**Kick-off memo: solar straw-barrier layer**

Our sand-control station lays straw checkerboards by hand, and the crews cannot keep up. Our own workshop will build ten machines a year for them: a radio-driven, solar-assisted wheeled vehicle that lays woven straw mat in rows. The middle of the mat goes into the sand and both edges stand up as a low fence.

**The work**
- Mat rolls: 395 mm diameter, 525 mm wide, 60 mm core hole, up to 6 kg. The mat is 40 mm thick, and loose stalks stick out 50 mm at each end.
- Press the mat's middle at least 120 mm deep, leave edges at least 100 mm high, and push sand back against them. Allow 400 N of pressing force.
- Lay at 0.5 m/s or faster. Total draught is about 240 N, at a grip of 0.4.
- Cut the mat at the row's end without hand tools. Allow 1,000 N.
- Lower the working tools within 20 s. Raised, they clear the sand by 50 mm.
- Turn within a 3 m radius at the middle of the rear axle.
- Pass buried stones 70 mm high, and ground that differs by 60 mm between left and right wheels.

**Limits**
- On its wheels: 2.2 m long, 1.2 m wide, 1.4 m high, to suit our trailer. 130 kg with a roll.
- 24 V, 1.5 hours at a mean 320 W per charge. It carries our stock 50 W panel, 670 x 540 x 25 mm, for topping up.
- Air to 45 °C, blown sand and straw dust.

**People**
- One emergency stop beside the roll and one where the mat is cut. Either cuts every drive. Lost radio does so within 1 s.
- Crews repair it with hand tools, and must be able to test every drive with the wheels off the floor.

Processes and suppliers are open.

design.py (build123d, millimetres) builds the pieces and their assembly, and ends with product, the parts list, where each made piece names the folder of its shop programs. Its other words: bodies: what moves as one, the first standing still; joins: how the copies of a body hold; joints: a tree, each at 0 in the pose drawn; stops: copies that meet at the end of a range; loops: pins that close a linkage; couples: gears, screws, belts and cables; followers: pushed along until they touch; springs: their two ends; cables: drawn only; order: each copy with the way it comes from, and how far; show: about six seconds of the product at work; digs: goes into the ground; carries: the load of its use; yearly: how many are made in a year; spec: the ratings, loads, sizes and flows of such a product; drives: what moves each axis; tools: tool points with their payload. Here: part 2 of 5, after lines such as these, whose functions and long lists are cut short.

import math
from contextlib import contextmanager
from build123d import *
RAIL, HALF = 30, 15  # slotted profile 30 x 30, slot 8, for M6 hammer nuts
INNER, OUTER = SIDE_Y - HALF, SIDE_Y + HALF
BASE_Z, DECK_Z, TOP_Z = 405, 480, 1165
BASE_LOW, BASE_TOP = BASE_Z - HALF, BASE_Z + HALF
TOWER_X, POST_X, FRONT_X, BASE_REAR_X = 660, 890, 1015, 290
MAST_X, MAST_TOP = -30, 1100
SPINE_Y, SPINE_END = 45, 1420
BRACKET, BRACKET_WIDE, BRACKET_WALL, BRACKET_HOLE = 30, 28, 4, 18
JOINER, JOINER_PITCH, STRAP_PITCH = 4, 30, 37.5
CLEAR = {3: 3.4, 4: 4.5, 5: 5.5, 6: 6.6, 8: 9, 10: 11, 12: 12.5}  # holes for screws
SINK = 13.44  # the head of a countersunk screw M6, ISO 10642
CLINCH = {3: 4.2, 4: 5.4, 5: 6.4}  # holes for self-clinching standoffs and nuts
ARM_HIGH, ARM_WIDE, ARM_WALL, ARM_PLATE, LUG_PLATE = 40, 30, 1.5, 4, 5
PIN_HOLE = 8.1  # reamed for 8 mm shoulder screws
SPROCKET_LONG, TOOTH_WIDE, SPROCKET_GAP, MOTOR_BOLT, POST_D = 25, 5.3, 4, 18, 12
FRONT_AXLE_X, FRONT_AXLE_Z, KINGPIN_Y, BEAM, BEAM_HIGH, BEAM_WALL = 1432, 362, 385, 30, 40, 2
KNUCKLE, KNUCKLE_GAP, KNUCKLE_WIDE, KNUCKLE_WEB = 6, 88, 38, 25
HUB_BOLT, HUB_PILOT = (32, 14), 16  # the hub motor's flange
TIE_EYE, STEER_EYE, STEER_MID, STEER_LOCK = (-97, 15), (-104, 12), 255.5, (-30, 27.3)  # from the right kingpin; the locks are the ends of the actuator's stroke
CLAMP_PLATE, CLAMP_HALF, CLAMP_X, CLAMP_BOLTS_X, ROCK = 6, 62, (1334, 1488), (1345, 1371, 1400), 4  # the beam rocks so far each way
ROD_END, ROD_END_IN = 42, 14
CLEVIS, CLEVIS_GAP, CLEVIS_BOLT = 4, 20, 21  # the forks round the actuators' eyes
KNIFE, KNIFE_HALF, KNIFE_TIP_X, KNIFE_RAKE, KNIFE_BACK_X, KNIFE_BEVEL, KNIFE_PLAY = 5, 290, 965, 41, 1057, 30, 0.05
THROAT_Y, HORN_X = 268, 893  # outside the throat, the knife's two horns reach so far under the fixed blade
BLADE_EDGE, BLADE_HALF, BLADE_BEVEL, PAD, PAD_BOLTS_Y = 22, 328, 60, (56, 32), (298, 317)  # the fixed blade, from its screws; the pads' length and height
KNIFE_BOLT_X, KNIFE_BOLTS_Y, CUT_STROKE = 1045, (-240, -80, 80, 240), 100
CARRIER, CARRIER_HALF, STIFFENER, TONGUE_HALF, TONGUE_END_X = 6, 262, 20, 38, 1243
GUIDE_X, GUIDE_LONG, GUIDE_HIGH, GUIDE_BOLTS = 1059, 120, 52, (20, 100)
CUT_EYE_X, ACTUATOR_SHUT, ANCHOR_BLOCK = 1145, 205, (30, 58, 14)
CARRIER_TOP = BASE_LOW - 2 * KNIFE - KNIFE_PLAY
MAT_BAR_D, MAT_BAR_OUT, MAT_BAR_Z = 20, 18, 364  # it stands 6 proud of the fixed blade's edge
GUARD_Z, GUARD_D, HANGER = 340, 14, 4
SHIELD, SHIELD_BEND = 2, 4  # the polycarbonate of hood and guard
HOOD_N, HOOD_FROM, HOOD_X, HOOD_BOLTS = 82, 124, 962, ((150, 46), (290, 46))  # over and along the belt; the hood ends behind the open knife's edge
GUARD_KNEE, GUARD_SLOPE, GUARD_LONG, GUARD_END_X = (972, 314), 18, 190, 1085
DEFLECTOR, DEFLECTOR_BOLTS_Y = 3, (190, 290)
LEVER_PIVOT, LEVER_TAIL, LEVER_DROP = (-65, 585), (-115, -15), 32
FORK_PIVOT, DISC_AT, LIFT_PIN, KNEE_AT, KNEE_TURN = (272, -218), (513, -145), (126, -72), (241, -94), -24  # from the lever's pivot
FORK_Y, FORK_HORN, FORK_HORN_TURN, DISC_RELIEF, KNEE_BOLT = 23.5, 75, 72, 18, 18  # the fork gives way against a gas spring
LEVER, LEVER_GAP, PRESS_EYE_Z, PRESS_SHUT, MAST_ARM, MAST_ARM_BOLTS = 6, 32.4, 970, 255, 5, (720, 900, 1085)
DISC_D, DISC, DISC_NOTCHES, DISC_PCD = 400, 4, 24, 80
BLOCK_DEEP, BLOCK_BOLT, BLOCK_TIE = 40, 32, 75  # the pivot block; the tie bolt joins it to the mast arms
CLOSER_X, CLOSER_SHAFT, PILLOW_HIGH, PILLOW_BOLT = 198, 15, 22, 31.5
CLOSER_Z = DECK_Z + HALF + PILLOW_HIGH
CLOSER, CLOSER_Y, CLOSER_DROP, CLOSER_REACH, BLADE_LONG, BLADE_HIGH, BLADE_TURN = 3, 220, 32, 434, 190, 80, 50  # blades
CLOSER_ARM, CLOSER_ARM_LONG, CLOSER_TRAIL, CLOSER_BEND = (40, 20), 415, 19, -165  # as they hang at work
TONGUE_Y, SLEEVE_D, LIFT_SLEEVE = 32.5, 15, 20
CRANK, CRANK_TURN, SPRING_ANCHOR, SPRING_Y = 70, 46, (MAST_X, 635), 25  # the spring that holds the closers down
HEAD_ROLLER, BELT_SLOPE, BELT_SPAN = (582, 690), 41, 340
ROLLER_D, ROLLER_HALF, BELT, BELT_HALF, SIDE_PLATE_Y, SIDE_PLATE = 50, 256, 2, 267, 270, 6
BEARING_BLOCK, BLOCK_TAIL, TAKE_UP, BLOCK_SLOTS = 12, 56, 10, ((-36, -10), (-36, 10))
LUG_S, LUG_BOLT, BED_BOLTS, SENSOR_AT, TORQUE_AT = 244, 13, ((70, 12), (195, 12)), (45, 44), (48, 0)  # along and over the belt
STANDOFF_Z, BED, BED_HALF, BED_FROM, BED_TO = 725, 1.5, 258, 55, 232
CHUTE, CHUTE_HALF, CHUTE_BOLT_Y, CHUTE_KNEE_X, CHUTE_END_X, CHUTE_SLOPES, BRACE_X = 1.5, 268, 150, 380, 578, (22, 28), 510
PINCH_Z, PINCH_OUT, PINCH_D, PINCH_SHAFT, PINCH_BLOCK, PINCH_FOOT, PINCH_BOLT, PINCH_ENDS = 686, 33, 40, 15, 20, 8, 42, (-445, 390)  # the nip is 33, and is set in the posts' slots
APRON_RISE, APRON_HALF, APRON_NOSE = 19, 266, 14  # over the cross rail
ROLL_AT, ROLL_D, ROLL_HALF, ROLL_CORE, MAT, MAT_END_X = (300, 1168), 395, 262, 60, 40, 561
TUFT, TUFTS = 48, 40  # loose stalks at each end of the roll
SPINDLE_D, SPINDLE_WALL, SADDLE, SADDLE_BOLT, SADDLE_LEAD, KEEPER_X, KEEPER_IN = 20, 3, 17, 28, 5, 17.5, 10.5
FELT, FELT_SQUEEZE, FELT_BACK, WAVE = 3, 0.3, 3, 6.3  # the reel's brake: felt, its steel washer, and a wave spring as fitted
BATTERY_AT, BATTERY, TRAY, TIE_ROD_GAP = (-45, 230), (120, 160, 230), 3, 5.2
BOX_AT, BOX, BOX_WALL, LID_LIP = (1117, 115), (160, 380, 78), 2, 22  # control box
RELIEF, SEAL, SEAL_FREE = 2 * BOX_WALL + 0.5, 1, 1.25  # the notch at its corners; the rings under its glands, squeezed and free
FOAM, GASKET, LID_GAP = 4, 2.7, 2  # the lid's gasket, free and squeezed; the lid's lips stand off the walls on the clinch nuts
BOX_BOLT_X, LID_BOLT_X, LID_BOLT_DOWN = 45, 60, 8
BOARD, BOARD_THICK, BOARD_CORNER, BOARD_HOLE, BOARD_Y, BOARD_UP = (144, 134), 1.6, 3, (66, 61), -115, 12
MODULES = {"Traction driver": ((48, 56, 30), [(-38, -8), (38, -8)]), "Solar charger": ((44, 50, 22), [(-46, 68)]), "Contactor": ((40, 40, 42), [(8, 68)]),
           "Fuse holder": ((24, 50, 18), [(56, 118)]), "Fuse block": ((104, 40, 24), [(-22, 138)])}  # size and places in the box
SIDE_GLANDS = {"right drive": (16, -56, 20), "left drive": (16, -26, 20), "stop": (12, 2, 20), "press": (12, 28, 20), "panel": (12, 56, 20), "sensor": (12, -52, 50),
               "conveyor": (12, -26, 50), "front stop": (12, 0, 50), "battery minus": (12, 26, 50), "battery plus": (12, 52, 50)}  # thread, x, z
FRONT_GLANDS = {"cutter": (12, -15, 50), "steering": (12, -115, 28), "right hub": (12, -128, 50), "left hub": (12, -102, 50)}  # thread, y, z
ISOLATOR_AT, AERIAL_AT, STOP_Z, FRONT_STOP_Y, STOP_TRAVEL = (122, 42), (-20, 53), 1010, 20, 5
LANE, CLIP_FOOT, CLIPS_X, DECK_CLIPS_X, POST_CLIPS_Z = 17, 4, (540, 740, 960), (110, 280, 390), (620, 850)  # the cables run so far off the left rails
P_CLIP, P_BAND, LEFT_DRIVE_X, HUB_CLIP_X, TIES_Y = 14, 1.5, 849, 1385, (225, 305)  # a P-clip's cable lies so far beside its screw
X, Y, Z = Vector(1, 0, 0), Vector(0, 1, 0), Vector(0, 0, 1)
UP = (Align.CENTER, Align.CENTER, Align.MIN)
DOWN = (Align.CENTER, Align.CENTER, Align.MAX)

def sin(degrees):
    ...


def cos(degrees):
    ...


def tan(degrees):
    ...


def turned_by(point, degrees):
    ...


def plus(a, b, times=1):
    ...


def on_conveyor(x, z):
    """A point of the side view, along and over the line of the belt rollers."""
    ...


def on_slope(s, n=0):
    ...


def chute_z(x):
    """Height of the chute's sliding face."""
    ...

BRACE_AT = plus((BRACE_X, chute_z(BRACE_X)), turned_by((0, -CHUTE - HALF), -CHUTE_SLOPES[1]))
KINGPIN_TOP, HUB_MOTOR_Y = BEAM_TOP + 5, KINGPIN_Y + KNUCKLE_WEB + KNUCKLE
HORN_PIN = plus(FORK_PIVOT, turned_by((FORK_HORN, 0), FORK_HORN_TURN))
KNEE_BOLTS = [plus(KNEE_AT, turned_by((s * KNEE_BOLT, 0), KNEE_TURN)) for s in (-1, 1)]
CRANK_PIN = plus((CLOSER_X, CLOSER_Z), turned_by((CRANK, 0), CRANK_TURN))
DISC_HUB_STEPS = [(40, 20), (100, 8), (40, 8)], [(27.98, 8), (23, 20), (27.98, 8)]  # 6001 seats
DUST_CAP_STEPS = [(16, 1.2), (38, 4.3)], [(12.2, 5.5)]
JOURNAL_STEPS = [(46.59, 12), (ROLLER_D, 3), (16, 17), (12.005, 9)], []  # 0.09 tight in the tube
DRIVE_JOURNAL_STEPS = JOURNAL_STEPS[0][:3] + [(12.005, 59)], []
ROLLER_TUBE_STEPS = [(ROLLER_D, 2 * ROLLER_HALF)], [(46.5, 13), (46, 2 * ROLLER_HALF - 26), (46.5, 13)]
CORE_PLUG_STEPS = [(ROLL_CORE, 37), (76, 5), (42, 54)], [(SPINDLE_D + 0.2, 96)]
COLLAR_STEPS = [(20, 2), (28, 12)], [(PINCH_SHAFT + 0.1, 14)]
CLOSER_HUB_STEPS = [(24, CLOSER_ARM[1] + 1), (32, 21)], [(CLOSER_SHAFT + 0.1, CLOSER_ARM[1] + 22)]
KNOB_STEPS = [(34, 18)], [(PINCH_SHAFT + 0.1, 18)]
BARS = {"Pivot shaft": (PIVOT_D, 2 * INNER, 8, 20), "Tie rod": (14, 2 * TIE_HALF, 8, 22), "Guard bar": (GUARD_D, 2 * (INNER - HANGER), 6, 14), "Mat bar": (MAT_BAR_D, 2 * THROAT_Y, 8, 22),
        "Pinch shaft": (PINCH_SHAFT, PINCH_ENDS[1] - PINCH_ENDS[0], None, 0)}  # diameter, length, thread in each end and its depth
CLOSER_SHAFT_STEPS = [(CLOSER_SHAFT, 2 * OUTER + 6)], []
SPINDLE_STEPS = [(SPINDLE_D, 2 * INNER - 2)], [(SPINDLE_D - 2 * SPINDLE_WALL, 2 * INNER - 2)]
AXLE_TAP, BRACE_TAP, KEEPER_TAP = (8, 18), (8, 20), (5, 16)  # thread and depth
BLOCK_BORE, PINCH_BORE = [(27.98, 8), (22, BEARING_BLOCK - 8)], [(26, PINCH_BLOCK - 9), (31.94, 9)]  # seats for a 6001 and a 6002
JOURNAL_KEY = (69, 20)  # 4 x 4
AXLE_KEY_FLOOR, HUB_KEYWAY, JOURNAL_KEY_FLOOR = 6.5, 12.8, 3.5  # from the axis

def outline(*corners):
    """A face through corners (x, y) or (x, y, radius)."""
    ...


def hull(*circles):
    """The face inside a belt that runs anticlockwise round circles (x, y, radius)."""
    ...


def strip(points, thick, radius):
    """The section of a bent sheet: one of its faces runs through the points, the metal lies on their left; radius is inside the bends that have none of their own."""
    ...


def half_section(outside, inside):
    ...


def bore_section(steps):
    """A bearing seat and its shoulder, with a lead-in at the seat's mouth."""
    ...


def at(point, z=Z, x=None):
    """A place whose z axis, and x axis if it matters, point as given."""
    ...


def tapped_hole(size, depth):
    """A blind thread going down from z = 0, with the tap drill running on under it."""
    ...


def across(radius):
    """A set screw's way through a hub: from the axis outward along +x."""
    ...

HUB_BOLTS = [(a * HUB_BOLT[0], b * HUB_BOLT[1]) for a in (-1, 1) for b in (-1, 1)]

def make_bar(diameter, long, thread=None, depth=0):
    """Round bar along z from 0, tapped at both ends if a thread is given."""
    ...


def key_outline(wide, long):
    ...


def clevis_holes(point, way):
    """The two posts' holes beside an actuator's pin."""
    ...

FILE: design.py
def make_steering_lug():
    """It is lapped onto the beam; the origin is the actuator's rear pin."""
    beam, end = -STEER_EYE[0] - BEAM / 2, CLEVIS_BOLT + 10
    with BuildPart() as lug:
        extrude(outline((-end, -10.5, 8), (end + 3, -10.5, 20), (beam, -42, 6), (beam + 24, -42, 3), (beam + 24, 35, 3), (beam, 35, 6), (-end, 10.5, 8)), CLAMP_PLATE)
        Hole(PIN_HOLE / 2)
        with Locations(*clevis_holes((0, 0), (1, 0))):
            Hole(3)  # M6
    return lug.part


def make_clevis_plate():
    """On two posts, it gives an actuator's pin its second seat."""
    with BuildPart() as plate:
        extrude(hull((-CLEVIS_BOLT, 0, 7.5), (0, 0, 11), (CLEVIS_BOLT, 0, 7.5), (0, 0, 11)), CLEVIS)
        Hole(PIN_HOLE / 2)
        with Locations(*clevis_holes((0, 0), (1, 0))):
            Hole(CLEAR[6] / 2)
    return plate.part


def make_knuckle(steered):
    """As on the right side: a U round the kingpin boss, z = 0 under its upper flange; the arms point backward, and two ears on the web carry the hub motor."""
    r, flat = KNUCKLE_WIDE / 2, KNUCKLE - KNUCKLE_WEB
    web = Plane((0, -KNUCKLE_WEB, FRONT_AXLE_Z - KINGPIN_TOP), x_dir=X, z_dir=-Y)
    with BuildPart() as knuckle:
        extrude(Plane.YZ * strip([(0, -KNUCKLE_GAP), (-KNUCKLE_WEB, -KNUCKLE_GAP), (-KNUCKLE_WEB, 0), (0, 0)], KNUCKLE, KNUCKLE), r, both=True)
        for z, eye, past in ((-KNUCKLE_GAP - KNUCKLE, TIE_EYE, 12), (0, STEER_EYE if steered else None, CLEVIS_BOLT + 10)):
            with BuildSketch(Plane.XY.offset(z)):
                Circle(r)
                if eye:
                    add(outline((0, flat + 8), (0, r), (eye[0] - past, eye[1] + 12, 11), (eye[0] - past, eye[1] - 11, 11)))
            extrude(amount=KNUCKLE)
        with BuildSketch(web):
            RectangleRounded(2 * HUB_BOLT[0] + 22, 2 * HUB_BOLT[1] + 22, 10)
        extrude(amount=KNUCKLE)
        Hole(6.05)
        with Locations((*TIE_EYE, -KNUCKLE_GAP)):
            Hole(4.1, KNUCKLE)
        if steered:
            with Locations((*STEER_EYE, KNUCKLE)):
                Hole(PIN_HOLE / 2, KNUCKLE)
            with Locations(*[(*p, KNUCKLE) for p in clevis_holes(STEER_EYE, (1, 0))]):
                Hole(3, KNUCKLE)  # M6
        with Locations(web.offset(KNUCKLE)):
            Hole(HUB_PILOT / 2, KNUCKLE)
            with Locations(*HUB_BOLTS):
                Hole(CLEAR[8] / 2, KNUCKLE)
    return knuckle.part


def make_knuckle_right():
    return make_knuckle(True)


def make_knuckle_left():
    with BuildPart() as knuckle:
        add(make_knuckle(False))
        mirror(about=Plane.XZ, mode=Mode.REPLACE)
    return knuckle.part


def make_tie_rod():
    return make_bar(*BARS["Tie rod"])


def make_rod_end():
    with BuildPart() as end:
        with Locations(at((0, 0, 0), Y)):
            Cylinder(12, 9)
        Cylinder(4, ROD_END, align=DOWN)
        Sphere(7.98, mode=Mode.SUBTRACT)
    return end.part


def make_rod_end_ball():
    with BuildPart() as ball:
        Sphere(7.94)
        Box(20, 12, 20, mode=Mode.INTERSECT)
        with Locations(at((0, 0, 0), Y)):
            Hole(4.02)
    return ball.part


# ================================================================ linear actuators: the rear pin is the origin and lies along y, the rod points to +z
def make_actuator_housing(shut, stroke, nose):
    end = shut - nose
    with BuildPart() as housing:
        with BuildSketch(Plane.XY.offset(14)):
            with Locations((-19, 0)):
                SlotCenterToCenter(38, 44)
        extrude(amount=30)
        fillet(housing.edges().group_by(Axis.Z)[0] + housing.edges().group_by(Axis.Z)[-1], 2.5)
        Box(20, 19.8, 15, align=UP)
        with Locations(at((0, 0, 0), Y)):
            Cylinder(10, 19.8)
            Hole(PIN_HOLE / 2)
        with Locations((-38, 0, 43)):
            Cylinder(17, 59, align=UP)  # motor
        with Locations((-34, 0, 15)):
            Cylinder(5, 12, align=DOWN)  # cable gland
        revolve(Plane.XZ * outline((12.1, 43), (16.5, 43), (16.5, end - 14), (18, end - 14), (18, end), (9.6, end), (9.6, 54 + stroke), (12.1, 54 + stroke)), Axis.Z)
    return housing.part


def make_actuator_rod(shut):
    with BuildPart() as rod:
        with Locations((0, 0, 44)):
            Cylinder(9.5, shut - 44, align=UP)
            Cylinder(12, 10, align=UP)  # the screw's nut, which works the end switches
        with Locations(at((0, 0, shut), Y)):
            Cylinder(10, 19.8)
            Hole(PIN_HOLE / 2)
    return rod.part


def make_short_actuator_housing():
    return make_actuator_housing(ACTUATOR_SHUT, CUT_STROKE, 26)


def make_short_actuator_rod():
    return make_actuator_rod(ACTUATOR_SHUT)


def make_press_actuator_housing():
    return make_actuator_housing(PRESS_SHUT, 150, 17)


def make_press_actuator_rod():
    return make_actuator_rod(PRESS_SHUT)


# ================================================================ cutter
KNIFE_EDGE = [(KNIFE_TIP_X + KNIFE_RAKE * (y == 0) - KNIFE_BOLT_X, y) for y in (THROAT_Y, 0, -THROAT_Y)]
PAD_Y = THROAT_Y + SHIELD


def make_knife():
    """Flat side up; the origin lies between its screws. The hollow V cuts from both edges of the mat inward, so it does not cock; the horns never leave the fixed blade."""
    tip, root = [Vector(*p, KNIFE) for p in KNIFE_EDGE[:2]]
    back, horn, along = KNIFE_BACK_X - KNIFE_BOLT_X, HORN_X - KNIFE_BOLT_X, (root - tip).normalized()
    with BuildPart() as knife:
        extrude(outline(KNIFE_EDGE[1], KNIFE_EDGE[0], (horn, THROAT_Y, 3), (horn, KNIFE_HALF, 3), (back, KNIFE_HALF, 3), (back, 0)), KNIFE)
        bevel = Plane(tip, x_dir=Z.cross(along), z_dir=along) * outline((0, 0), (0, -KNIFE), (KNIFE / tan(KNIFE_BEVEL), -KNIFE))
        extrude(bevel, (root - tip).length + KNIFE, dir=along, mode=Mode.SUBTRACT)
        mirror(about=Plane.XZ)
        with Locations(*[(0, y) for y in KNIFE_BOLTS_Y]):
            Hole(CLEAR[6] / 2)
    return knife.part


def make_fixed_blade():
    with BuildPart() as blade:
        extrude(outline((-14, -BLADE_HALF, 3), (BLADE_EDGE, -BLADE_HALF), (BLADE_EDGE, BLADE_HALF), (-14, BLADE_HALF, 3)), KNIFE)
        split(bisect_by=Plane((BLADE_EDGE, 0, 0), z_dir=(sin(BLADE_BEVEL), 0, cos(BLADE_BEVEL))), keep=Keep.BOTTOM)
        with Locations(*[at((0, y, 0), -Z) for y in KNIFE_BOLTS_Y]):
            CounterSinkHole(CLEAR[6] / 2, SINK / 2, KNIFE, 90)
        with Locations(*[(0, s * y) for y in PAD_BOLTS_Y for s in (-1, 1)]):
            Hole(CLEAR[6] / 2)
    return blade.part


REBATE = (KNIFE_HALF - PAD_Y + 0.2, KNIFE + 2 * KNIFE_PLAY)


def make_knife_pad():
    """It is screwed to the fixed blade, z = 0, and its rebate holds one horn up against it; y points outward."""
    with BuildPart() as pad:
        Box(PAD[0], BLADE_HALF - PAD_Y, PAD[1], align=(Align.CENTER, Align.MIN, Align.MAX))
        Box(PAD[0], *REBATE, align=(Align.CENTER, Align.MIN, Align.MAX), mode=Mode.SUBTRACT)
        with Locations(*[(0, y - PAD_Y) for y in PAD_BOLTS_Y]):
            Hole(CLEAR[6] / 2)
        with Locations(*[at((s * MAT_BAR_OUT, 0, MAT_BAR_Z - BASE_LOW + KNIFE), Y) for s in (-1, 1)]):
            Hole(CLEAR[8] / 2)
    return pad.part


def make_mat_bar():
    """The mat turns round it toward the disc, clear of the fixed blade's edge."""
    return make_bar(*BARS["Mat bar"])


def make_knife_carrier():
    """Its tongue runs in the guides, and is forked round the actuator."""
    shoulder, end, fork, eye = KNIFE_BACK_X - KNIFE_BOLT_X, TONGUE_END_X - KNIFE_BOLT_X, 22, CUT_EYE_X - KNIFE_BOLT_X
    half = [(-shoulder, CARRIER_HALF, 3), (shoulder, CARRIER_HALF, 3), (shoulder, TONGUE_HALF, 1), (end, TONGUE_HALF, 3), (end, fork, 2), (eye + 16, fork, 4)]
    with BuildPart() as carrier:
        extrude(outline(*half, *[(p[0], -p[1], *p[2:]) for p in half[::-1]]), CARRIER)
        with Locations(*[(0, y) for y in KNIFE_BOLTS_Y]):
            Hole(CLEAR[6] / 2)
        with Locations((eye, 0)):
            Hole(PIN_HOLE / 2)
        with Locations(*clevis_holes((eye, 0), (0, 1))):
            Hole(3)  # M6
    return carrier.part


def make_knife_stiffener():
    """Screwed under the carrier, it keeps the knife's middle from sagging."""
    with BuildPart() as bar:
        Box(STIFFENER, 2 * CARRIER_HALF, STIFFENER, align=DOWN)
        with Locations(*[(0, y) for y in KNIFE_BOLTS_Y]):
            Hole(3)  # M6
    return bar.part


def make_anchor_block():
    """It brings the clamp plate down to the eye of the cutter's actuator."""
    with BuildPart() as block:
        with Locations((3, 0)):
            Box(*ANCHOR_BLOCK, align=DOWN)
        Hole(PIN_HOLE / 2)
        with Locations(*clevis_holes((0, 0), (0, 1))):
            Hole(CLEAR[6] / 2)
    return block.part


GROOVE_Y, GROOVE_WIDE, GROOVE_DEEP = CARRIER_TOP - CARRIER / 2 - BASE_TOP, CARRIER + 0.4, TONGUE_HALF + 0.15 - SPINE_Y + HALF


def make_knife_guide():
    """y = 0 lies against the spine, z = 0 is the grooved face."""
    with BuildPart() as guide:
        Box(GUIDE_LONG, GUIDE_HIGH, RAIL, align=(Align.CENTER, Align.MAX, Align.MAX))
        with Locations((0, GROOVE_Y, 0)):
            Box(GUIDE_LONG, GROOVE_WIDE, GROOVE_DEEP, align=DOWN, mode=Mode.SUBTRACT)
        with Locations(*[at((x - GUIDE_LONG / 2, 0, -HALF), Y) for x in GUIDE_BOLTS]):
            Hole(CLEAR[6] / 2)
    return guide.part


def make_deflector():
    """x runs outward from the machine's middle, y = 0 at the front rail's slot."""
    with BuildPart() as plate:
        extrude(outline((165, -13, 4), (312, -13, 4), (312, 19, 3), (345, 19, 4), (345, 92, 10), (165, 92, 10)), DEFLECTOR)
        with Locations(*[(y, 0) for y in DEFLECTOR_BOLTS_Y]):
            Hole(CLEAR[6] / 2)
        extrude(outline((225, 47, 3), (262, 47, 3), (262, 69, 3), (225, 69, 3)), DEFLECTOR, mode=Mode.SUBTRACT)  # sight window
    return plate.part


def make_guard_hanger():
    """The origin is on the base rail's lower slot; +y points outward."""
    drop = BASE_LOW - GUARD_Z
    with BuildPart() as hanger:
        extrude(Plane.YZ * strip([(HALF, 0), (-HALF - HANGER, 0), (-HALF - HANGER, -drop - 14)], HANGER, HANGER), HALF, both=True)
        Hole(CLEAR[6] / 2, HANGER)
        with Locations(at((0, -HALF, -drop), Y)):
            Hole(CLEAR[6] / 2, HANGER)
    return hanger.part


def make_guard_bar():
    return make_bar(*BARS["Guard bar"])


def make_shield(path, start, end, wing, holes, d):
    """A clear sheet along the path. From start to end, on one straight run of it, both edges are folded toward the mat and carry a wing each."""
    along = Vector(end[0] - start[0], 0, end[1] - start[1])
    section = Plane((start[0], 0, start[1]), x_dir=Y, z_dir=-along)
    with BuildPart() as shield:
        extrude(Plane.XZ * strip(path, SHIELD, SHIELD_BEND), THROAT_Y - SHIELD_BEND, both=True)
        extrude(section * strip([(THROAT_Y, 8), (THROAT_Y, 0), (-THROAT_Y, 0), (-THROAT_Y, 8)], SHIELD, SHIELD_BEND), along.length, dir=along.normalized())
        for y in (THROAT_Y, -THROAT_Y - SHIELD):
            extrude(Plane.XZ.offset(-y) * outline(*wing), SHIELD, dir=Y)
        with Locations(*[at((x, s * (THROAT_Y + SHIELD), z), Y * s) for x, z in holes for s in (-1, 1)]):
            Hole(d / 2, SHIELD)
    return shield.part


def make_hood():
    """It turns the mat's end down into the throat, behind the open knife, and shuts the throat from above and from both sides."""
    knee = (HOOD_X, on_slope(0, HOOD_N)[1] - (HOOD_X - on_slope(0, HOOD_N)[0]) * tan(BELT_SLOPE))
    end, rail, low = on_conveyor(*knee)[0] - 36, POST_X + HALF + 2, HOOD_BOLTS[0][1] - 10
    path = [on_slope(HOOD_FROM, HOOD_N), (*knee, 70), (HOOD_X, BASE_LOW), (FRONT_X - HALF - DEFLECTOR - 4, BASE_LOW)]
    step_x = POST_X - 10  # the wings step over the tips of the side plates' foot screws
    step_z = on_slope(0, low)[1] - (step_x - on_slope(0, low)[0]) * tan(BELT_SLOPE)
    wing = [on_slope(HOOD_FROM, HOOD_N - 8), (*on_slope(HOOD_FROM, low), 6), (step_x, step_z, 6), (rail, step_z, 6),
            (rail, BASE_LOW + 1, 3), (HOOD_X, BASE_LOW + 1, 3), (HOOD_X, knee[1] - 11, 40), on_slope(end, HOOD_N - 8)]
    return make_shield(path, on_slope(HOOD_FROM, HOOD_N), on_slope(end, HOOD_N), wing, [on_slope(*p) for p in HOOD_BOLTS], CLINCH[5])


def under_throat(back, up=0):
    """A point so far back along the guard's floor, and over it."""
    return plus(GUARD_KNEE, turned_by((-back, up), GUARD_SLOPE))


def make_cutter_guard():
    """It shuts the throat from below and from both sides, and leads the mat back toward the disc. Its front lies on the guard bar."""
    ledge, top, start = GUARD_Z + GUARD_D / 2 + SHIELD, CARRIER_TOP - 2, 30
    path = [(GUARD_END_X, ledge), (GUARD_KNEE[0], ledge), (*GUARD_KNEE, 35), under_throat(GUARD_LONG)]
    wing = [under_throat(start, 8), (GUARD_KNEE[0], GUARD_KNEE[1] + 8, 15), (GUARD_KNEE[0], ledge, 3), (GUARD_END_X, ledge, 3), (GUARD_END_X, top, 3),
            (under_throat(GUARD_LONG, 8)[0], top, 12), under_throat(GUARD_LONG, 8)]
    return make_shield(path, under_throat(start), under_throat(GUARD_LONG), wing, [(POST_X + s * MAT_BAR_OUT, MAT_BAR_Z) for s in (-1, 1)], CLEAR[8])


# ================================================================ press: x forward and y up from the lever's pivot, z across
def make_press_lever():
    """The ends of its curved slot are the stops of the fork's horn pin."""
    x, y = LEVER_TAIL
    with BuildPart() as lever:
        extrude(outline((x - 17, y - 17, 15), (-10, -28, 60), (205, -145, 60), (258, -241, 18), (291, -236, 18), (319, -136, 20), (290, -100, 30), (14, 33, 45), (x - 17, y + 16, 15)), LEVER)
        with Locations((0, 0), LIFT_PIN, FORK_PIVOT):
            Hole(6.05)
        with Locations(LEVER_TAIL):
            Hole(PIN_HOLE / 2)
        with Locations(*KNEE_BOLTS):
            Hole(CLEAR[6] / 2)
        with BuildSketch():
            SlotArc(Edge.make_circle(FORK_HORN, Plane(FORK_PIVOT), FORK_HORN_TURN + 0.15, FORK_HORN_TURN + DISC_RELIEF - 0.15), 12.4)
        extrude(amount=LEVER, mode=Mode.SUBTRACT)
    return lever.part


def make_disc_fork():
    with BuildPart() as fork:
        extrude(hull((*FORK_PIVOT, 20), (*DISC_AT, 19), (*HORN_PIN, 14)), LEVER)
        with Locations(FORK_PIVOT):
            Hole(7)  # the bush's seat
        with Locations(DISC_AT, HORN_PIN):
            Hole(6.05)
    return fork.part


def make_knee_block():
    with BuildPart() as block:
        Box(2 * KNEE_BOLT + 20, 24, LEVER_GAP, align=UP)
        with GridLocations(2 * KNEE_BOLT, 1, 2, 1):
            Hole(CLEAR[6] / 2)
    return block.part


GAS_SPRING = math.dist(LIFT_PIN, HORN_PIN)  # between its eyes, as fitted


def make_gas_spring_body():
    """From its eye along z."""
    with BuildPart() as body:
        revolve(Plane.XZ * outline((0, 7), (4.5, 7), (4.5, 18), (11, 18, 3), (11, 120, 2), (5.05, 120), (5.05, 104), (9, 104), (9, 26), (0, 26)), Axis.Z)
        with Locations(at((0, 0, 0), Y)):
            Cylinder(10, 10)
            Hole(6.05)
    return body.part


def make_gas_spring_rod():
    with BuildPart() as rod:
        revolve(Plane.XZ * outline((0, 92), (8.95, 92), (8.95, 100), (5, 100), (5, GAS_SPRING - 18), (4.5, GAS_SPRING - 18), (4.5, GAS_SPRING - 7), (0, GAS_SPRING - 7)), Axis.Z)
        with Locations(at((0, 0, GAS_SPRING), Y)):
            Cylinder(10, 10)
            Hole(6.05)
    return rod.part


def make_pivot_block():
    with BuildPart() as block:
        with Locations((0, (BLOCK_TIE - BLOCK_BOLT) / 2)):
            Box(BLOCK_DEEP, BLOCK_TIE + BLOCK_BOLT + 26, RAIL)
        Hole(8)
        with Locations((0, BLOCK_TIE)):
            Hole(4.1)
        with Locations(*[at((0, s * BLOCK_BOLT, 0), X) for s in (-1, 1)]):
            Hole(CLEAR[6] / 2)
    return block.part


def make_mast_arm():
    """The origin is the actuator's upper pin. The long strut takes the actuator's pull straight down to the pivot block."""
    slot, tie = MAST_X - LEVER_PIVOT[0] - LEVER_TAIL[0], (-LEVER_TAIL[0], LEVER_PIVOT[1] + BLOCK_TIE - PRESS_EYE_Z)
    holes = [(slot, z - PRESS_EYE_Z) for z in MAST_ARM_BOLTS]
    (_, low), (_, middle), (_, top) = holes
    with BuildPart() as arm:
        extrude(outline((-13, -12, 10), (30, -12, 12), (tie[0] - 12, tie[1] - 14, 12), (tie[0] + 14, tie[1] - 14, 12), (slot + 13, low - 12, 12), (slot + 13, top + 26, 12), (-13, 8, 10)), MAST_ARM)
        Hole(PIN_HOLE / 2)
        with Locations(tie):
            Hole(4.1)
        extrude(outline((52, 30, 5), (52, -14, 5), (slot - 11, middle + 14, 5), (slot - 11, top - 20, 5)), MAST_ARM, mode=Mode.SUBTRACT)
        extrude(outline((64, -44, 5), (slot - 36, low, 5), (slot - 11, low, 5), (slot - 11, middle - 10, 5)), MAST_ARM, mode=Mode.SUBTRACT)
        with Locations(*holes):
            Hole(CLEAR[6] / 2)
    return arm.part


def make_press_disc():
    with BuildPart() as disc:
        with BuildSketch():
            Circle(DISC_D / 2)
            with PolarLocations(DISC_D / 2 + 8, DISC_NOTCHES, start_angle=180 / DISC_NOTCHES):
                Circle(20, mode=Mode.SUBTRACT)  # blunt teeth, which carry the straw down without cutting it
        extrude(amount=DISC)
        Hole(20.15)
        with PolarLocations(118, 6, start_angle=30):
            Hole(46)  # lightening holes
        with PolarLocations(DISC_PCD / 2, 6):
            Hole(CLEAR[8] / 2)
    return disc.part


def make_disc_hub():
    with BuildPart() as hub:
        revolve(half_section(*DISC_HUB_STEPS), Axis.Z)
        with PolarLocations(DISC_PCD / 2, 6):
            Hole(4)  # M8
    return hub.part


def make_dust_cap():
    with BuildPart() as cap:
        revolve(half_section(*DUST_CAP_STEPS), Axis.Z)
    return cap.part


HUB_SPIGOT = CLOSER_HUB_STEPS[0][0][1]
HUB_PIN = HUB_SPIGOT + 11
CLOSER_HUBS = [(-CLOSER_Y - HUB_SPIGOT, 1), (CLOSER_Y + HUB_SPIGOT, -1), (TONGUE_Y + CLOSER - HUB_SPIGOT, 1)]  # where each begins, and the way it points


def make_closer_shaft():
    with BuildPart() as shaft:
        revolve(half_section(*CLOSER_SHAFT_STEPS), Axis.Z)
        with Locations(*[at((0, 0, OUTER + 3 + y + way * HUB_PIN), X) for y, way in CLOSER_HUBS]):
            Hole(2.5)
    return shaft.part


def make_closer_hub():
    with BuildPart() as hub:
        revolve(half_section(*CLOSER_HUB_STEPS), Axis.Z)
        with Locations(at((0, 0, HUB_PIN), X)):
            Hole(2.5)  # spring pin
    return hub.part


def make_closer_arm():
    """Box section, along x from the shaft."""
    with BuildPart() as arm:
        with BuildSketch(Plane.YZ.offset(-20)):
            RectangleRounded(*CLOSER_ARM, 3)
            RectangleRounded(*[size - 2 * ARM_WALL for size in CLOSER_ARM], 3 - ARM_WALL, mode=Mode.SUBTRACT)
        extrude(amount=CLOSER_ARM_LONG + 20)
        Hole(12.25)
    return arm.part


def make_closer_right():
    """As it hangs at work, from its shaft; the blade is bent inward, and its tab is lapped onto the arm's inner side."""
    low, high, tab = -CLOSER_REACH, BLADE_HIGH - CLOSER_REACH, CLOSER_BEND + 10

    def on_arm(back, ahead):
        return turned_by((ahead, back - CLOSER_ARM_LONG), -CLOSER_TRAIL)

    with BuildPart() as closer:
        extrude(Plane.XZ.offset(-low) * strip([(tab, 0), (CLOSER_BEND, 0), plus((CLOSER_BEND, 0), turned_by((-BLADE_LONG, 0), BLADE_TURN))], CLOSER, CLOSER), BLADE_HIGH, dir=Y)
        extrude(outline((tab, low), (tab + 8, low, 10), (*on_arm(-4, 26), 10), (*on_arm(66, 26), 6), (*on_arm(66, -26), 6), (tab, high)), -CLOSER)
    return closer.part


def make_closer_left():
    with BuildPart() as closer:
        add(make_closer_right())
        mirror(about=Plane.XY, mode=Mode.REPLACE)
    return closer.part


def make_lift_tongue():
    """Its lower edge rides on the lever's lift pin from the raised to the working position; the spring pulls on its crank."""
    shaft = (CLOSER_X, CLOSER_Z)
    raised = Vector(*plus(plus(LEVER_PIVOT, LIFT_PIN), shaft, -1))
    lowered = Vector(*turned_by(plus(plus(LEVER_PIVOT, turned_by(LIFT_PIN, -LEVER_DROP)), shaft, -1), -CLOSER_DROP))
    way = (lowered - raised).normalized()
    up = way.cross(Z)
    heel, tip, crank = raised + up * (LIFT_SLEEVE / 2) - way * 26, lowered + up * (LIFT_SLEEVE / 2) + way * 12, plus(CRANK_PIN, shaft, -1)
    with BuildPart() as tongue:
        with BuildSketch():
            add(outline((0, -24), (0, 24), (heel.X + 6, heel.Y + 36, 60), (tip.X + 9, tip.Y + 10, 5), (tip.X, tip.Y, 5), (heel.X, heel.Y, 30)))
            add(hull((0, 0, 25), (*crank, 11)))
        extrude(amount=CLOSER)
        Hole(12.15)
        with Locations(crank):
            Hole(CLEAR[6] / 2)
    return tongue.part


CLOSER_SPRING = math.dist(SPRING_ANCHOR, CRANK_PIN)  # between its posts, with the closers raised


def make_closer_spring():  # the coils are drawn as a tube
    """Along z from its first post, with an eye at each end."""
    wire, r, leg, eye = 3, 12, 30, 9.5
    with BuildPart() as spring:
        with Locations((0, 0, leg)):
            Cylinder(r, CLOSER_SPRING - 2 * leg, align=UP)
        Hole(r - wire)
        for post, way in ((0, 1), (CLOSER_SPRING, -1)):
            middle = post + way * (eye - wire / 2 - POST_D / 2)
            with Locations(at((0, 0, middle), Y)):
                Torus(eye, wire / 2)
            with Locations(at((eye + 0.5, 0, middle), Z * way)):
                Cylinder(wire / 2 - 0.2, leg, align=UP)
    return spring.part


def make_pillow_block():
    """KP002; the origin is on the shaft's axis, the foot is at -y."""
    with BuildPart() as block:
        with BuildSketch():
            Circle(21.5)
            add(outline((-40, -PILLOW_HIGH), (40, -PILLOW_HIGH), (40, 6 - PILLOW_HIGH), (21, 6 - PILLOW_HIGH), (20, 0), (-20, 0), (-21, 6 - PILLOW_HIGH), (-40, 6 - PILLOW_HIGH)))
        extrude(amount=8, both=True)
        Hole(11.05)
        with Locations((0, 0, 8), (0, 0, -8)):
            Cylinder(16, 3, mode=Mode.SUBTRACT)
        with Locations(*[at((s * PILLOW_BOLT, 0, 0), Y) for s in (-1, 1)]):
            Hole(3.5)
    return block.part


def make_pillow_insert():
    with BuildPart() as ring:
        with Locations((0, 0, -7)):
            Cylinder(11, 22, align=UP)
        Hole(CLOSER_SHAFT / 2 + 0.01)
        with Locations((0, 0, 11.5)):
            add(across(2), mode=Mode.SUBTRACT)  # grub screw M4
    return ring.part

# ================================================================ conveyor: x down the slope from the head roller, y square to the belt, z across
def make_side_plate():
    ear, foot = on_conveyor(TOWER_X, STANDOFF_Z), on_conveyor(POST_X, BASE_TOP + RAIL + BRACKET_HOLE)
    with BuildPart() as plate:
        extrude(outline((-116, -26, 10), (BELT_SPAN + 12, -26, 15), (foot[0] + 16, foot[1] - 2, 8), (foot[0] + 2, foot[1] + 14, 8), (BELT_SPAN, 28, 30), (72, 28, 15),
                        (ear[0] + 13, ear[1] + 13, 12), (ear[0] - 16, ear[1] + 13, 12), (-6, 28, 15), (-116, 8, 10)), SIDE_PLATE)
        for s, n in HOOD_BOLTS:
            extrude(hull((s, 14, 14), (s, n, 9)), SIDE_PLATE)  # ears for the hood
        Hole(9)
        with BuildSketch():
            with Locations((BELT_SPAN, 0)):
                SlotCenterToCenter(TAKE_UP, 18)  # the tail roller's take-up
        extrude(amount=SIDE_PLATE, mode=Mode.SUBTRACT)
        with Locations(foot, TORQUE_AT, *BLOCK_SLOTS, *[plus(p, (BELT_SPAN, 0)) for p in BLOCK_SLOTS]):
            Hole(3)  # M6
        with Locations((LUG_S, -LUG_BOLT), (LUG_S, LUG_BOLT)):
            Hole(2.5)  # M5
        for size, places in ((5, BED_BOLTS + HOOD_BOLTS), (6, [ear]), (8, [on_conveyor(*BRACE_AT)]), (12, [SENSOR_AT])):
            with Locations(*places):
                Hole(CLEAR[size] / 2)
    return plate.part


def make_belt_bed():
    top = ROLLER_D / 2 - 0.5
    with BuildPart() as bed:
        extrude(Plane.YZ.offset(BED_FROM) * strip([(-8, -BED_HALF), (top, -BED_HALF), (top, BED_HALF), (-8, BED_HALF)], BED, BED), BED_TO - BED_FROM)
        with Locations(*BED_BOLTS):
            Hole(CLINCH[5] / 2)
    return bed.part


def make_belt():
    """A V-guide under each edge runs against the rollers' end faces."""
    r, guide = ROLLER_D / 2, ROLLER_HALF + 4
    half = [(r, guide), (r - 4, guide + 1.2), (r - 4, guide + 4.8), (r, guide + 6), (r, BELT_HALF), (r + BELT, BELT_HALF)]
    section = Plane.YZ * outline(*half, *[(x, -z) for x, z in half[::-1]])
    with BuildPart() as belt:
        extrude(section, BELT_SPAN, dir=X)
        revolve(section, Axis.Z, 180)
        add(belt.part.rotate(Axis((BELT_SPAN / 2, 0, 0), Z), 180))
    return belt.part


def make_roller_tube():
    with BuildPart() as tube:
        revolve(half_section(*ROLLER_TUBE_STEPS), Axis.Z)
    return tube.part


def make_roller_journal():
    with BuildPart() as journal:
        revolve(half_section(*JOURNAL_STEPS), Axis.Z)
    return journal.part


def make_drive_journal():
    with BuildPart() as journal:
        revolve(half_section(*DRIVE_JOURNAL_STEPS), Axis.Z)
        extrude(Plane((JOURNAL_KEY_FLOOR, 0, JOURNAL_KEY[0]), x_dir=Y, z_dir=X) * key_outline(4, JOURNAL_KEY[1]), 4, mode=Mode.SUBTRACT)
    return journal.part


def make_bearing_block():
    with BuildPart() as block:
        extrude(outline((-BLOCK_TAIL, -20, 4), (20, -20, 19), (20, 20, 19), (-BLOCK_TAIL, 20, 4)), BEARING_BLOCK)
        revolve(bore_section(BLOCK_BORE), Axis.Z, mode=Mode.SUBTRACT)
        with BuildSketch():
            with Locations(*BLOCK_SLOTS):
                SlotCenterToCenter(TAKE_UP, CLEAR[6])
        extrude(amount=BEARING_BLOCK, mode=Mode.SUBTRACT)
    return block.part


TENSION_LUG = (16, 38, BEARING_BLOCK)


def make_tension_lug():
    with BuildPart() as lug:
        Box(*TENSION_LUG, align=UP)
        with Locations((0, -LUG_BOLT), (0, LUG_BOLT)):
            Hole(CLEAR[5] / 2)
        with Locations(at((0, 0, BEARING_BLOCK / 2), X)):
            Hole(3)  # M6
    return lug.part


def make_conveyor_motor():
    """A worm gearmotor that hangs on the journal; z = 0 faces the side plate."""
    with BuildPart() as motor:
        with BuildSketch():
            with Locations((0, -7)):
                RectangleRounded(60, 74, 10)
        extrude(amount=44)
        extrude(hull((20, 0, 16), (*TORQUE_AT, 9)), 9)
        with Locations(at((-28, -25, 25), -X)):
            Cylinder(24, 105, align=UP)
            Cylinder(17, 122, align=UP)  # encoder
        Hole(12.05)
        with Locations((0, 0, 22)):
            Cylinder(20.1, 14.2, mode=Mode.SUBTRACT)  # room for the worm wheel
        with Locations(TORQUE_AT):
            Hole(CLEAR[6] / 2)
    return motor.part


def make_conveyor_output():
    with BuildPart() as sleeve:
        Cylinder(12, 44, align=UP)
        with Locations((0, 0, 22)):
            Cylinder(20, 14)
        Hole(6.02)
        Box(7.8, 4, 44, align=(Align.MIN, Align.CENTER, Align.MIN), mode=Mode.SUBTRACT)
    return sleeve.part


def make_mat_sensor():
    with BuildPart() as sensor:
        Cylinder(6, 45, align=UP)
    return sensor.part


def chute_line(end, up=0):
    return [(x, chute_z(x) + up) for x in (-HALF, HALF + 3, CHUTE_KNEE_X, end)]


CHUTE_BOLTS = [at((x, s * CHUTE_BOLT_Y, chute_z(x)), (sin(slope), 0, cos(slope))) for x, slope in ((0, 0), (BRACE_X, CHUTE_SLOPES[1])) for s in (-1, 1)]


def make_chute():
    with BuildPart() as chute:
        extrude(Plane.XZ * strip(chute_line(CHUTE_END_X)[::-1], CHUTE, CHUTE), CHUTE_HALF, both=True)
        with Locations(*CHUTE_BOLTS):
            Hole(CLEAR[6] / 2, CHUTE)
    return chute.part


APRON_BOLTS = [at((POST_X - HALF, s * CHUTE_BOLT_Y, BASE_TOP + HALF), -X) for s in (-1, 1)]


def make_exit_apron():
    """It takes the mat off the belt and leads it over the cross rail; its skirt hangs in front of the fixed blade's edge."""
    back, top, skirt = POST_X - HALF, BASE_TOP + RAIL + APRON_RISE, POST_X + BLADE_EDGE + 0.5
    nose = (skirt, top - (skirt - back) * (APRON_RISE - 0.5) / RAIL, APRON_NOSE)
    with BuildPart() as apron:
        extrude(Plane.XZ * strip([(back, BASE_TOP + 4), (back, top), nose, (skirt, BASE_LOW + 4)], CHUTE, CHUTE), APRON_HALF, both=True)
        with Locations(*[place * Pos(0, 0, CHUTE) for place in APRON_BOLTS]):
            Hole(CLEAR[6] / 2, CHUTE)
    return apron.part


def make_pinch_block():
    """The origin is on the roller's axis, on the inner face; the foot is at -x."""
    foot, end, r = PINCH_FOOT - PINCH_OUT, PINCH_BOLT + 12, 26
    with BuildPart() as block:
        extrude(outline((-PINCH_OUT, -end, 1), (foot, -end, 2), (foot, -r, 6), (r, -r, r - 1), (r, r, r - 1), (foot, r, 6), (foot, end, 2), (-PINCH_OUT, end, 1)), PINCH_BLOCK)
        revolve(bore_section(PINCH_BORE), Axis.Z, mode=Mode.SUBTRACT)
        with Locations(*[at((0, s * PINCH_BOLT, PINCH_BLOCK / 2), X) for s in (-1, 1)]):
            Hole(CLEAR[6] / 2)
    return block.part


def make_pinch_shaft():
    return make_bar(*BARS["Pinch shaft"])


def make_pinch_sleeve():
    with BuildPart() as sleeve:
        Cylinder(PINCH_D / 2, 2 * ROLL_HALF, align=UP)
        Hole(PINCH_SHAFT / 2 + 0.1)
    return sleeve.part


def make_hub_with_set_screw(steps, z):
    with BuildPart() as hub:
        revolve(half_section(*steps), Axis.Z)
        with Locations((0, 0, z)):
            add(across(2.5), mode=Mode.SUBTRACT)  # M5
    return hub.part


COLLAR_SCREW, KNOB_SCREW, PLUG_SCREW = 8, 9, 80


def make_shaft_collar():
    return make_hub_with_set_screw(COLLAR_STEPS, COLLAR_SCREW)


def make_feed_knob():
    return make_hub_with_set_screw(KNOB_STEPS, KNOB_SCREW)


# ================================================================ reel
def make_core_plug():
    return make_hub_with_set_screw(CORE_PLUG_STEPS, PLUG_SCREW)


PLUG_Y = ROLL_HALF - CORE_PLUG_STEPS[0][0][1]
SPINDLE_HOLE, SPINDLE_HOLES = 5.2, [INNER - 1 + s * (PLUG_Y + PLUG_SCREW) for s in (-1, 1)]


def make_spindle():
    """The plugs' set screws go through its wall, so a plug always comes back to the same place."""
    with BuildPart() as spindle:
        revolve(half_section(*SPINDLE_STEPS), Axis.Z)
        with Locations(*[(0, 0, z) for z in SPINDLE_HOLES]):
            add(across(SPINDLE_HOLE / 2), mode=Mode.SUBTRACT)
    return spindle.part


SADDLE_TOP = TOP_Z + HALF - ROLL_AT[1]
SADDLE_BOLTS = [(s * SADDLE_BOLT, TOP_Z - ROLL_AT[1]) for s in (-1, 1)]


def make_saddle():
    """z = 0 faces the roll; the chamfer there presses the felt back as the reel is lowered."""
    r, wide, low = SPINDLE_D / 2 + 0.15, SADDLE_BOLT + 12, -22
    with BuildPart() as saddle:
        extrude(outline((-wide, low, 4), (wide, low, 4), (wide, SADDLE_TOP, 2), (r, SADDLE_TOP, 1), (r, -r, r), (-r, -r, r), (-r, SADDLE_TOP, 1), (-wide, SADDLE_TOP, 2)), SADDLE)
        split(bisect_by=Plane((0, SADDLE_TOP, SADDLE_LEAD), z_dir=(0, -1, 1)), keep=Keep.TOP)
        with Locations(*SADDLE_BOLTS):
            Hole(CLEAR[6] / 2)
        with Locations(at((KEEPER_X, SADDLE_TOP, KEEPER_IN), Y)):
            add(tapped_hole(*KEEPER_TAP), mode=Mode.SUBTRACT)
    return saddle.part


def make_keeper():
    with BuildPart() as keeper:
        extrude(hull((-KEEPER_X - 14, 0, 8), (0, 0, 8.5)), JOINER)
        Hole(CLEAR[5] / 2)
    return keeper.part


def make_wing_screw():
    with BuildPart() as screw:
        Cylinder(2.5, 16, align=DOWN)
        Cylinder(5.5, 14, align=UP)
        extrude(Plane.XZ * outline((-4, 10), (4, 10), (14, 20, 3), (11, 28, 3), (0, 19, 2), (-11, 28, 3), (-14, 20, 3)), 1.5, both=True)
    return screw.part


def make_felt_washer():
    with BuildPart() as washer:
        Cylinder(17, FELT, align=UP)
        Hole(SPINDLE_D / 2 + 0.25)
    return washer.part


def make_wave_spring():  # its turns are drawn as one folded ring
    wire, folds = 0.5, 4
    zigzag = [((12, 15)[k % 2], k * (WAVE - wire) / folds) for k in range(folds + 1)]
    with BuildPart() as spring:
        revolve(Plane.XZ * outline((11, 0), *zigzag, (12, WAVE), (11, WAVE), (11, WAVE - wire), *[(r - 1, z) for r, z in zigzag[-2:0:-1]], (11, wire)), Axis.Z)
    return spring.part


def stalk(k):
    """How far the k-th stalk stands out, 0 to 1, in no visible order."""
    return k * k * 7 % 11 / 10


def make_straw_roll():
    r, stalks, turns = ROLL_D / 2, 90, 6
    layers = [(ROLL_CORE / 2 + 22 + k * (r - ROLL_CORE / 2 - 12) / (2 * turns), ROLL_HALF + (8 if k % 2 else 30 + 15 * stalk(k))) for k in range(2 * turns + 1)]
    end = [(ROLL_CORE / 2, ROLL_HALF), (ROLL_CORE / 2 + 14, ROLL_HALF), *layers]
    with BuildPart() as roll:
        extrude(outline(*[turned_by((r - 7 * (k % 2) - 4 * stalk(k), 0), k * 180 / stalks) for k in range(2 * stalks)]), ROLL_HALF + TUFT, both=True)
        revolve(Plane.XZ * outline(*end, *[(x, -z) for x, z in end[::-1]]), Axis.Z, mode=Mode.INTERSECT)
        tufts = []
        for k in range(2 * TUFTS):
            s, out = (-1) ** k, Vector(*turned_by((1, 0), 137 * k))
            lean = out * (0.9 * stalk(k + 3) - 0.2) + Z.cross(out) * (stalk(2 * k + 1) - 0.5) + Z * s
            foot = out * (r - 22 - 90 * stalk(k) ** 2) + Z * (s * (ROLL_HALF - 4))
            tufts.append(Solid.extrude(Plane(foot, z_dir=lean) * outline((5, 0), (-3, 4), (-3, -4)), lean * (TUFT + 10)))
        add(tufts)
    return roll.part


def make_straw_mat():
    """The end that has come off the roll and lies on the chute."""
    x, z = ROLL_AT
    under = [(x - ROLL_D / 2 - MAT - 3, z), (34, z - 90), (-8, z - 120), (-12, z - 165), (8, chute_z(0))] + chute_line(MAT_END_X - 12)[1:]
    over = [(x - ROLL_D / 2 - 3, z), (72, z - 112), (32, z - 140)]
    over += [(s, chute_z(s) + (MAT + 2 - 5 * (k % 2) + 4 * stalk(k)) / cos(CHUTE_SLOPES[0])) for k, s in enumerate(range(45, MAT_END_X, 9))]
    with BuildPart() as mat:
        extrude(Plane.XZ * outline(*under, *over[::-1]), ROLL_HALF, both=True)
        with Locations(*CHUTE_BOLTS):
            Cylinder(6, 8, mode=Mode.SUBTRACT)  # it lies over the screw heads
    return mat.part


# ================================================================ electrics
BATTERY_RODS = [s * (BATTERY[1] / 2 + TIE_ROD_GAP) for s in (-1, 1)]
SOCKET = at((-28, 8 - BATTERY[1] / 2, 190), -Y, X)


def make_battery():
    with BuildPart() as battery:
        with BuildSketch():
            RectangleRounded(*BATTERY[:2], 6)
        extrude(amount=BATTERY[2] - 22)
        chamfer(battery.edges().group_by(Axis.Z)[0], 3)
        with BuildSketch(Plane.XY.offset(BATTERY[2] - 22)):
            RectangleRounded(BATTERY[0] + 3, BATTERY[1] + 3, 7)  # lid
        extrude(amount=22)
        extrude(SOCKET * plug_outline(), 8, mode=Mode.SUBTRACT)
    return battery.part


def plug_outline(x=11):
    return outline((-x, -14, 2), (x, -14, 2), (x, 14, 6), (-x, 14, 6))


def make_battery_plug():
    with BuildPart() as plug:
        extrude(plug_outline(11.02), 32)
    return plug.part


def make_battery_tray():
    x = BATTERY[0] / 2 + TRAY + 0.3
    with BuildPart() as tray:
        extrude(Plane.XZ * strip([(-x, 28), (-x, 0), (x, 0), (x, 28)], TRAY, TRAY), BATTERY_RODS[1] + 10, both=True)
        with Locations(*[(MAST_X - BATTERY_AT[0], y) for y in BATTERY_RODS]):
            Hole(CLEAR[6] / 2)
    return tray.part


def make_battery_bar():
    with BuildPart() as bar:
        extrude(hull(*[(0, y, 12) for y in BATTERY_RODS]), JOINER)
        with Locations(*[(0, y) for y in BATTERY_RODS]):
            Hole(CLEAR[6] / 2)
    return bar.part


def make_pan(long, wide, high):
    """A sheet with its four sides folded up; the bends' reliefs leave the corners open."""
    with BuildPart() as pan:
        for plane, a, b in ((Plane.XZ, long / 2, wide / 2), (Plane.YZ, wide / 2, long / 2)):
            extrude(plane * strip([(-a, high), (-a, 0), (a, 0), (a, high)], BOX_WALL, BOX_WALL), b - RELIEF, both=True)
    return pan.part


def module_screws(name, place):
    return [(place[0], place[1] + s * (MODULES[name][0][1] / 2 + 5)) for s in (-1, 1)]


BOX_BOLTS = [(a * BOX_BOLT_X, b * SPINE_Y - BOX_AT[1]) for a in (-1, 1) for b in (-1, 1)]
GLANDS = {name: (thread, at((x, BOX[1] / 2, z), Y)) for name, (thread, x, z) in SIDE_GLANDS.items()}
GLANDS |= {name: (thread, at((BOX[0] / 2, y, z), X)) for name, (thread, y, z) in FRONT_GLANDS.items()}
BOARD_POSTS = [(a * BOARD_HOLE[0], BOARD_Y + b * BOARD_HOLE[1]) for a in (-1, 1) for b in (-1, 1)]


def make_control_box():
    long, wide, high = BOX
    with BuildPart() as box:
        add(make_pan(*BOX))
        for d, places in ((CLEAR[6], BOX_BOLTS), (CLINCH[3], BOARD_POSTS), (CLINCH[4], [p for name in MODULES for place in MODULES[name][1] for p in module_screws(name, place)])):
            with Locations(*places):
                Hole(d / 2)
        for thread, place in GLANDS.values():
            with Locations(place):
                Hole(thread / 2 + 0.15, BOX_WALL)
        with Locations(at((long / 2, *ISOLATOR_AT), X)):
            Hole(8.15, BOX_WALL)
        with Locations(at((-long / 2, *AERIAL_AT), -X)):
            Hole(3.25, BOX_WALL)
        with Locations(*[at((x, 0, high - LID_BOLT_DOWN), Y) for x in (-LID_BOLT_X, LID_BOLT_X)]):
            Hole(CLINCH[4] / 2)
    return box.part


def make_box_corner():
    """It closes one corner of the box; the origin is that corner."""
    with BuildPart() as corner:
        extrude(outline((0, 0, 2), (-RELIEF, 0), (-RELIEF, -RELIEF), (0, -RELIEF)), BOX[2])
        with Locations((-BOX_WALL, -BOX_WALL, BOX[2])):
            Box(5, 5, BOX[2] - 2 * BOX_WALL, align=Align.MAX)
    return corner.part


LID = (*[size + 2 * (LID_GAP + BOX_WALL) for size in BOX[:2]], LID_LIP)


def make_box_lid():
    with BuildPart() as lid:
        add(make_pan(*LID))
        with Locations(*[at((x, 0, BOX_WALL + GASKET + LID_BOLT_DOWN), Y) for x in (-LID_BOLT_X, LID_BOLT_X)]):
            Hole(CLEAR[4] / 2)
    return lid.part


def make_lid_gasket():
    with BuildPart() as gasket:
        with BuildSketch():
            RectangleRounded(BOX[0] + 3, BOX[1] + 3, 3)
            RectangleRounded(BOX[0] - 22, BOX[1] - 22, 3, mode=Mode.SUBTRACT)
        extrude(amount=FOAM)
    return gasket.part


def make_controller_board():
    with BuildPart() as board:
        with BuildSketch():
            RectangleRounded(*BOARD, BOARD_CORNER)
        extrude(amount=BOARD_THICK)
        with GridLocations(2 * BOARD_HOLE[0], 2 * BOARD_HOLE[1], 2, 2):
            Hole(1.6)
    return board.part


def make_module(name):
    """A cased unit with two ears, and a step for its terminals."""
    long, wide, high = MODULES[name][0]
    with BuildPart() as module:
        Box(min(long, 24), wide + 20, 4, align=UP)
        Box(long, wide, high - 8, align=UP)
        Box(long, wide - 20, high, align=UP)
        with Locations(*module_screws(name, (0, 0))):
            Hole(CLEAR[4] / 2)
    return module.part


def make_isolator():
    """The panel lies under z = 0; the knob stands outside."""
    with BuildPart() as switch:
        Cylinder(8, 14, align=DOWN)
        Cylinder(15, 8, align=UP)
        with Locations((0, 0, 8)):
            Box(9, 32, 14, align=UP)
        with Locations((0, 0, -14)):
            Cylinder(6.5, 16, align=DOWN)
    return switch.part


SMA, SMA_PITCH = 6.35, 25.4 / 36  # the bulkhead socket's thread, 1/4-36 UNS


def make_aerial():
    with BuildPart() as aerial:
        Cylinder(SMA / 2, 9, align=DOWN)
        Cylinder(5, 16, align=UP)
        with Locations(at((0, 0, 11), X)):
            Cylinder(4, 60, align=UP)
    return aerial.part


def make_cable_clip():
    """It stands on a rail's face, which runs along x; screw and cables go in through its mouth."""
    low, high, top, wall = -20, 42, LANE + 5.5, 2.5
    with BuildPart() as clip:
        extrude(Plane.YZ * outline((low - wall, 0, 3), (high + wall, 0, 3), (high + wall, top + wall, 6), (low - wall, top + wall, 6)), 9, both=True)
        extrude(Plane.YZ * outline((low, CLIP_FOOT, 2), (high, CLIP_FOOT, 2), (high, top, 3.5), (low, top, 3.5)), 9, both=True, mode=Mode.SUBTRACT)
        with Locations((0, 0, top)):
            Box(20, 12, 4 * wall, mode=Mode.SUBTRACT)
        Hole(CLEAR[6] / 2)
    return clip.part


def make_p_clip(d):
    """The origin is under its screw; the cable runs along x."""
    with BuildPart() as clip:
        with BuildSketch(Plane.YZ):
            add(outline((-8, 0), (P_CLIP, 0), (P_CLIP, 2), (-8, 2)))
            with Locations((P_CLIP, d / 2 + P_BAND + 0.1)):
                Circle(d / 2 + P_BAND)
                Circle(d / 2, mode=Mode.SUBTRACT)
        extrude(amount=6, both=True)
        Hole(CLEAR[6] / 2)
    return clip.part


def make_cable_tie():
    """Round the front beam and the cable that lies on it."""
    x, y, cable = BEAM / 2 - 3, BEAM_HIGH / 2 - 3, 6.5 / 2
    inside = [(-x, -y, 3), (x, -y, 3), (x, y, 3), (0, BEAM_HIGH / 2 + cable, cable), (-x, y, 3)]
    with BuildPart() as tie:
        with BuildSketch():
            add(hull(*[(a, b, r + 1.2) for a, b, r in inside]))
            add(hull(*inside), mode=Mode.SUBTRACT)
        extrude(amount=2.4, both=True)
        with Locations((-BEAM / 2 - 3, 0)):
            Box(5, 7, 7)  # its lock
    return tie.part


STOP_BOLTS, STOP_SLOT_BOLT, STOP_ENTRY = [(-20, -27), (20, 27)], 46, (17, 26)


def make_stop_plate():
    with BuildPart() as plate:
        with BuildSketch():
            RectangleRounded(72, 2 * STOP_SLOT_BOLT + 22, 6)
        extrude(amount=JOINER)
        with Locations(*STOP_BOLTS):
            Hole(CLEAR[4] / 2)
        with Locations((0, -STOP_SLOT_BOLT), (0, STOP_SLOT_BOLT)):
            Hole(CLEAR[6] / 2)
    return plate.part


def make_stop_station():
    with BuildPart() as station:
        with BuildSketch():
            RectangleRounded(68, 68, 5)
        extrude(amount=53)
        fillet(station.edges().group_by(Axis.Z)[-1], 3)
        with Locations(at((STOP_ENTRY[0], -34, STOP_ENTRY[1]), -Y)):
            Cylinder(9, 20, align=UP)  # cable gland
        with Locations((0, 0, 53)):
            Cylinder(14.75, 11, align=UP)  # collar
            Cylinder(9.05, 11, align=UP, mode=Mode.SUBTRACT)
        with Locations(*STOP_BOLTS):
            Cylinder(2, 10, align=UP, mode=Mode.SUBTRACT)  # M4
    return station.part


def make_stop_button():
    with BuildPart() as button:
        revolve(Plane.XZ * outline((0, STOP_TRAVEL), (9, STOP_TRAVEL), (9, 20), (20, 24), (20, 37, 6), (0, 39)), Axis.Z)
    return button.part


# ================================================================ standard parts
FLATS = {4: 7, 5: 8, 6: 10, 8: 13, 10: 16, 12: 18, 16: 24}
BEARINGS = {"6204": (20, 28.6, 47, 14), "6002": (15, 20.4, 32, 9), "6001": (12, 17.1, 28, 8)}


def make_cap_screw(d, long):
    """ISO 4762"""
    head, key = {3: (5.5, 2.5), 4: (7, 3), 5: (8.5, 4), 6: (10, 5), 8: (13, 6)}[d]
    with BuildPart() as screw:
        Cylinder(d / 2, long, align=DOWN)
        Cylinder(head / 2, d, align=UP)
        with BuildSketch(Plane.XY.offset(d)):
            RegularPolygon(key / 2, 6, major_radius=False)
        extrude(amount=-0.55 * d, mode=Mode.SUBTRACT)
    return screw.part


def make_button_screw(d, long):
    """ISO 7380"""
    head, high, key = {4: (7.6, 2.2, 2.5), 5: (9.5, 2.75, 3), 6: (10.5, 3.3, 4)}[d]
    with BuildPart() as screw:
        revolve(Plane.XZ * outline((0, -long), (d / 2, -long), (d / 2, 0), (head / 2, 0), (head / 2, 0.15 * high), (0.4 * head, 0.6 * high), (0.25 * head, high), (0, high)), Axis.Z)
        with BuildSketch(Plane.XY.offset(high)):
            RegularPolygon(key / 2, 6, major_radius=False)
        extrude(amount=-0.6 * high, mode=Mode.SUBTRACT)
    return screw.part


def make_countersunk_screw(long):
    """ISO 10642, M6"""
    with BuildPart() as screw:
        revolve(Plane.XZ * outline((0, -long), (3, -long), (3, 3 - SINK / 2), (SINK / 2, 0), (0, 0)), Axis.Z)
        with BuildSketch():
            RegularPolygon(2, 6, major_radius=False)
        extrude(amount=-2.2, mode=Mode.SUBTRACT)
    return screw.part


def make_hexagon_bolt(d, long):
    """ISO 4017"""
    with BuildPart() as bolt:
        with BuildSketch():
            RegularPolygon(FLATS[d] / 2, 6, major_radius=False)
        extrude(amount={6: 4, 8: 5.3, 10: 6.4, 12: 7.5}[d])
        Cylinder(d / 2, long, align=DOWN)
    return bolt.part


def make_stud(d, long):
    """A set screw or a threaded rod."""
    with BuildPart() as stud:
        Cylinder(d / 2, long, align=DOWN)
    return stud.part


def make_shoulder_screw(d, long):
    """ISO 7379"""
    head, high, thread, thread_long = {8: (13, 5.5, 6, 11), 12: (18, 9, 10, 16)}[d]
    with BuildPart() as screw:
        Cylinder(head / 2, high, align=UP)
        Cylinder(d / 2 - 0.01, long, align=DOWN)
        Cylinder(thread / 2, long + thread_long, align=DOWN)
        with BuildSketch(Plane.XY.offset(high)):
            RegularPolygon(d / 4, 6, major_radius=False)
        extrude(amount=-0.6 * high, mode=Mode.SUBTRACT)
    return screw.part


def make_nut(d, high, collar=0, flats=None):
    """A plain or thin nut, or one with a collar for its nylon insert."""
    with BuildPart() as nut:
        with BuildSketch():
            RegularPolygon((flats or FLATS[d]) / 2, 6, major_radius=False)
        extrude(amount=high)
        if collar:
            Cylinder(0.47 * FLATS[d], high + collar, align=UP)
        Hole(d / 2)
    return nut.part


def make_dome_nut():
    """DIN 1587 M10"""
    with BuildPart() as nut:
        add(make_nut(10, 8))
        revolve(Plane.XZ * outline((5, 8), (7.6, 8), (7.6, 20, 7.4), (0, 20), (0, 14), (5, 14)), Axis.Z)
    return nut.part


def make_ring(bore, outside, high):
    with BuildPart() as ring:
        Cylinder(outside / 2, high, align=UP)
        Hole(bore / 2)
    return ring.part


def make_inner_ring(name):
    bore, shoulder, _, wide = BEARINGS[name]
    return make_ring(bore, shoulder, wide)


def make_outer_ring(name):
    """With its two seals, which lie a little below the faces."""
    _, shoulder, outside, wide = BEARINGS[name]
    with BuildPart() as ring:
        add(make_ring(shoulder + 0.1, outside, wide))
        with Locations((0, 0, 0), (0, 0, wide)):
            Cylinder(0.42 * outside, 0.6, mode=Mode.SUBTRACT)
    return ring.part
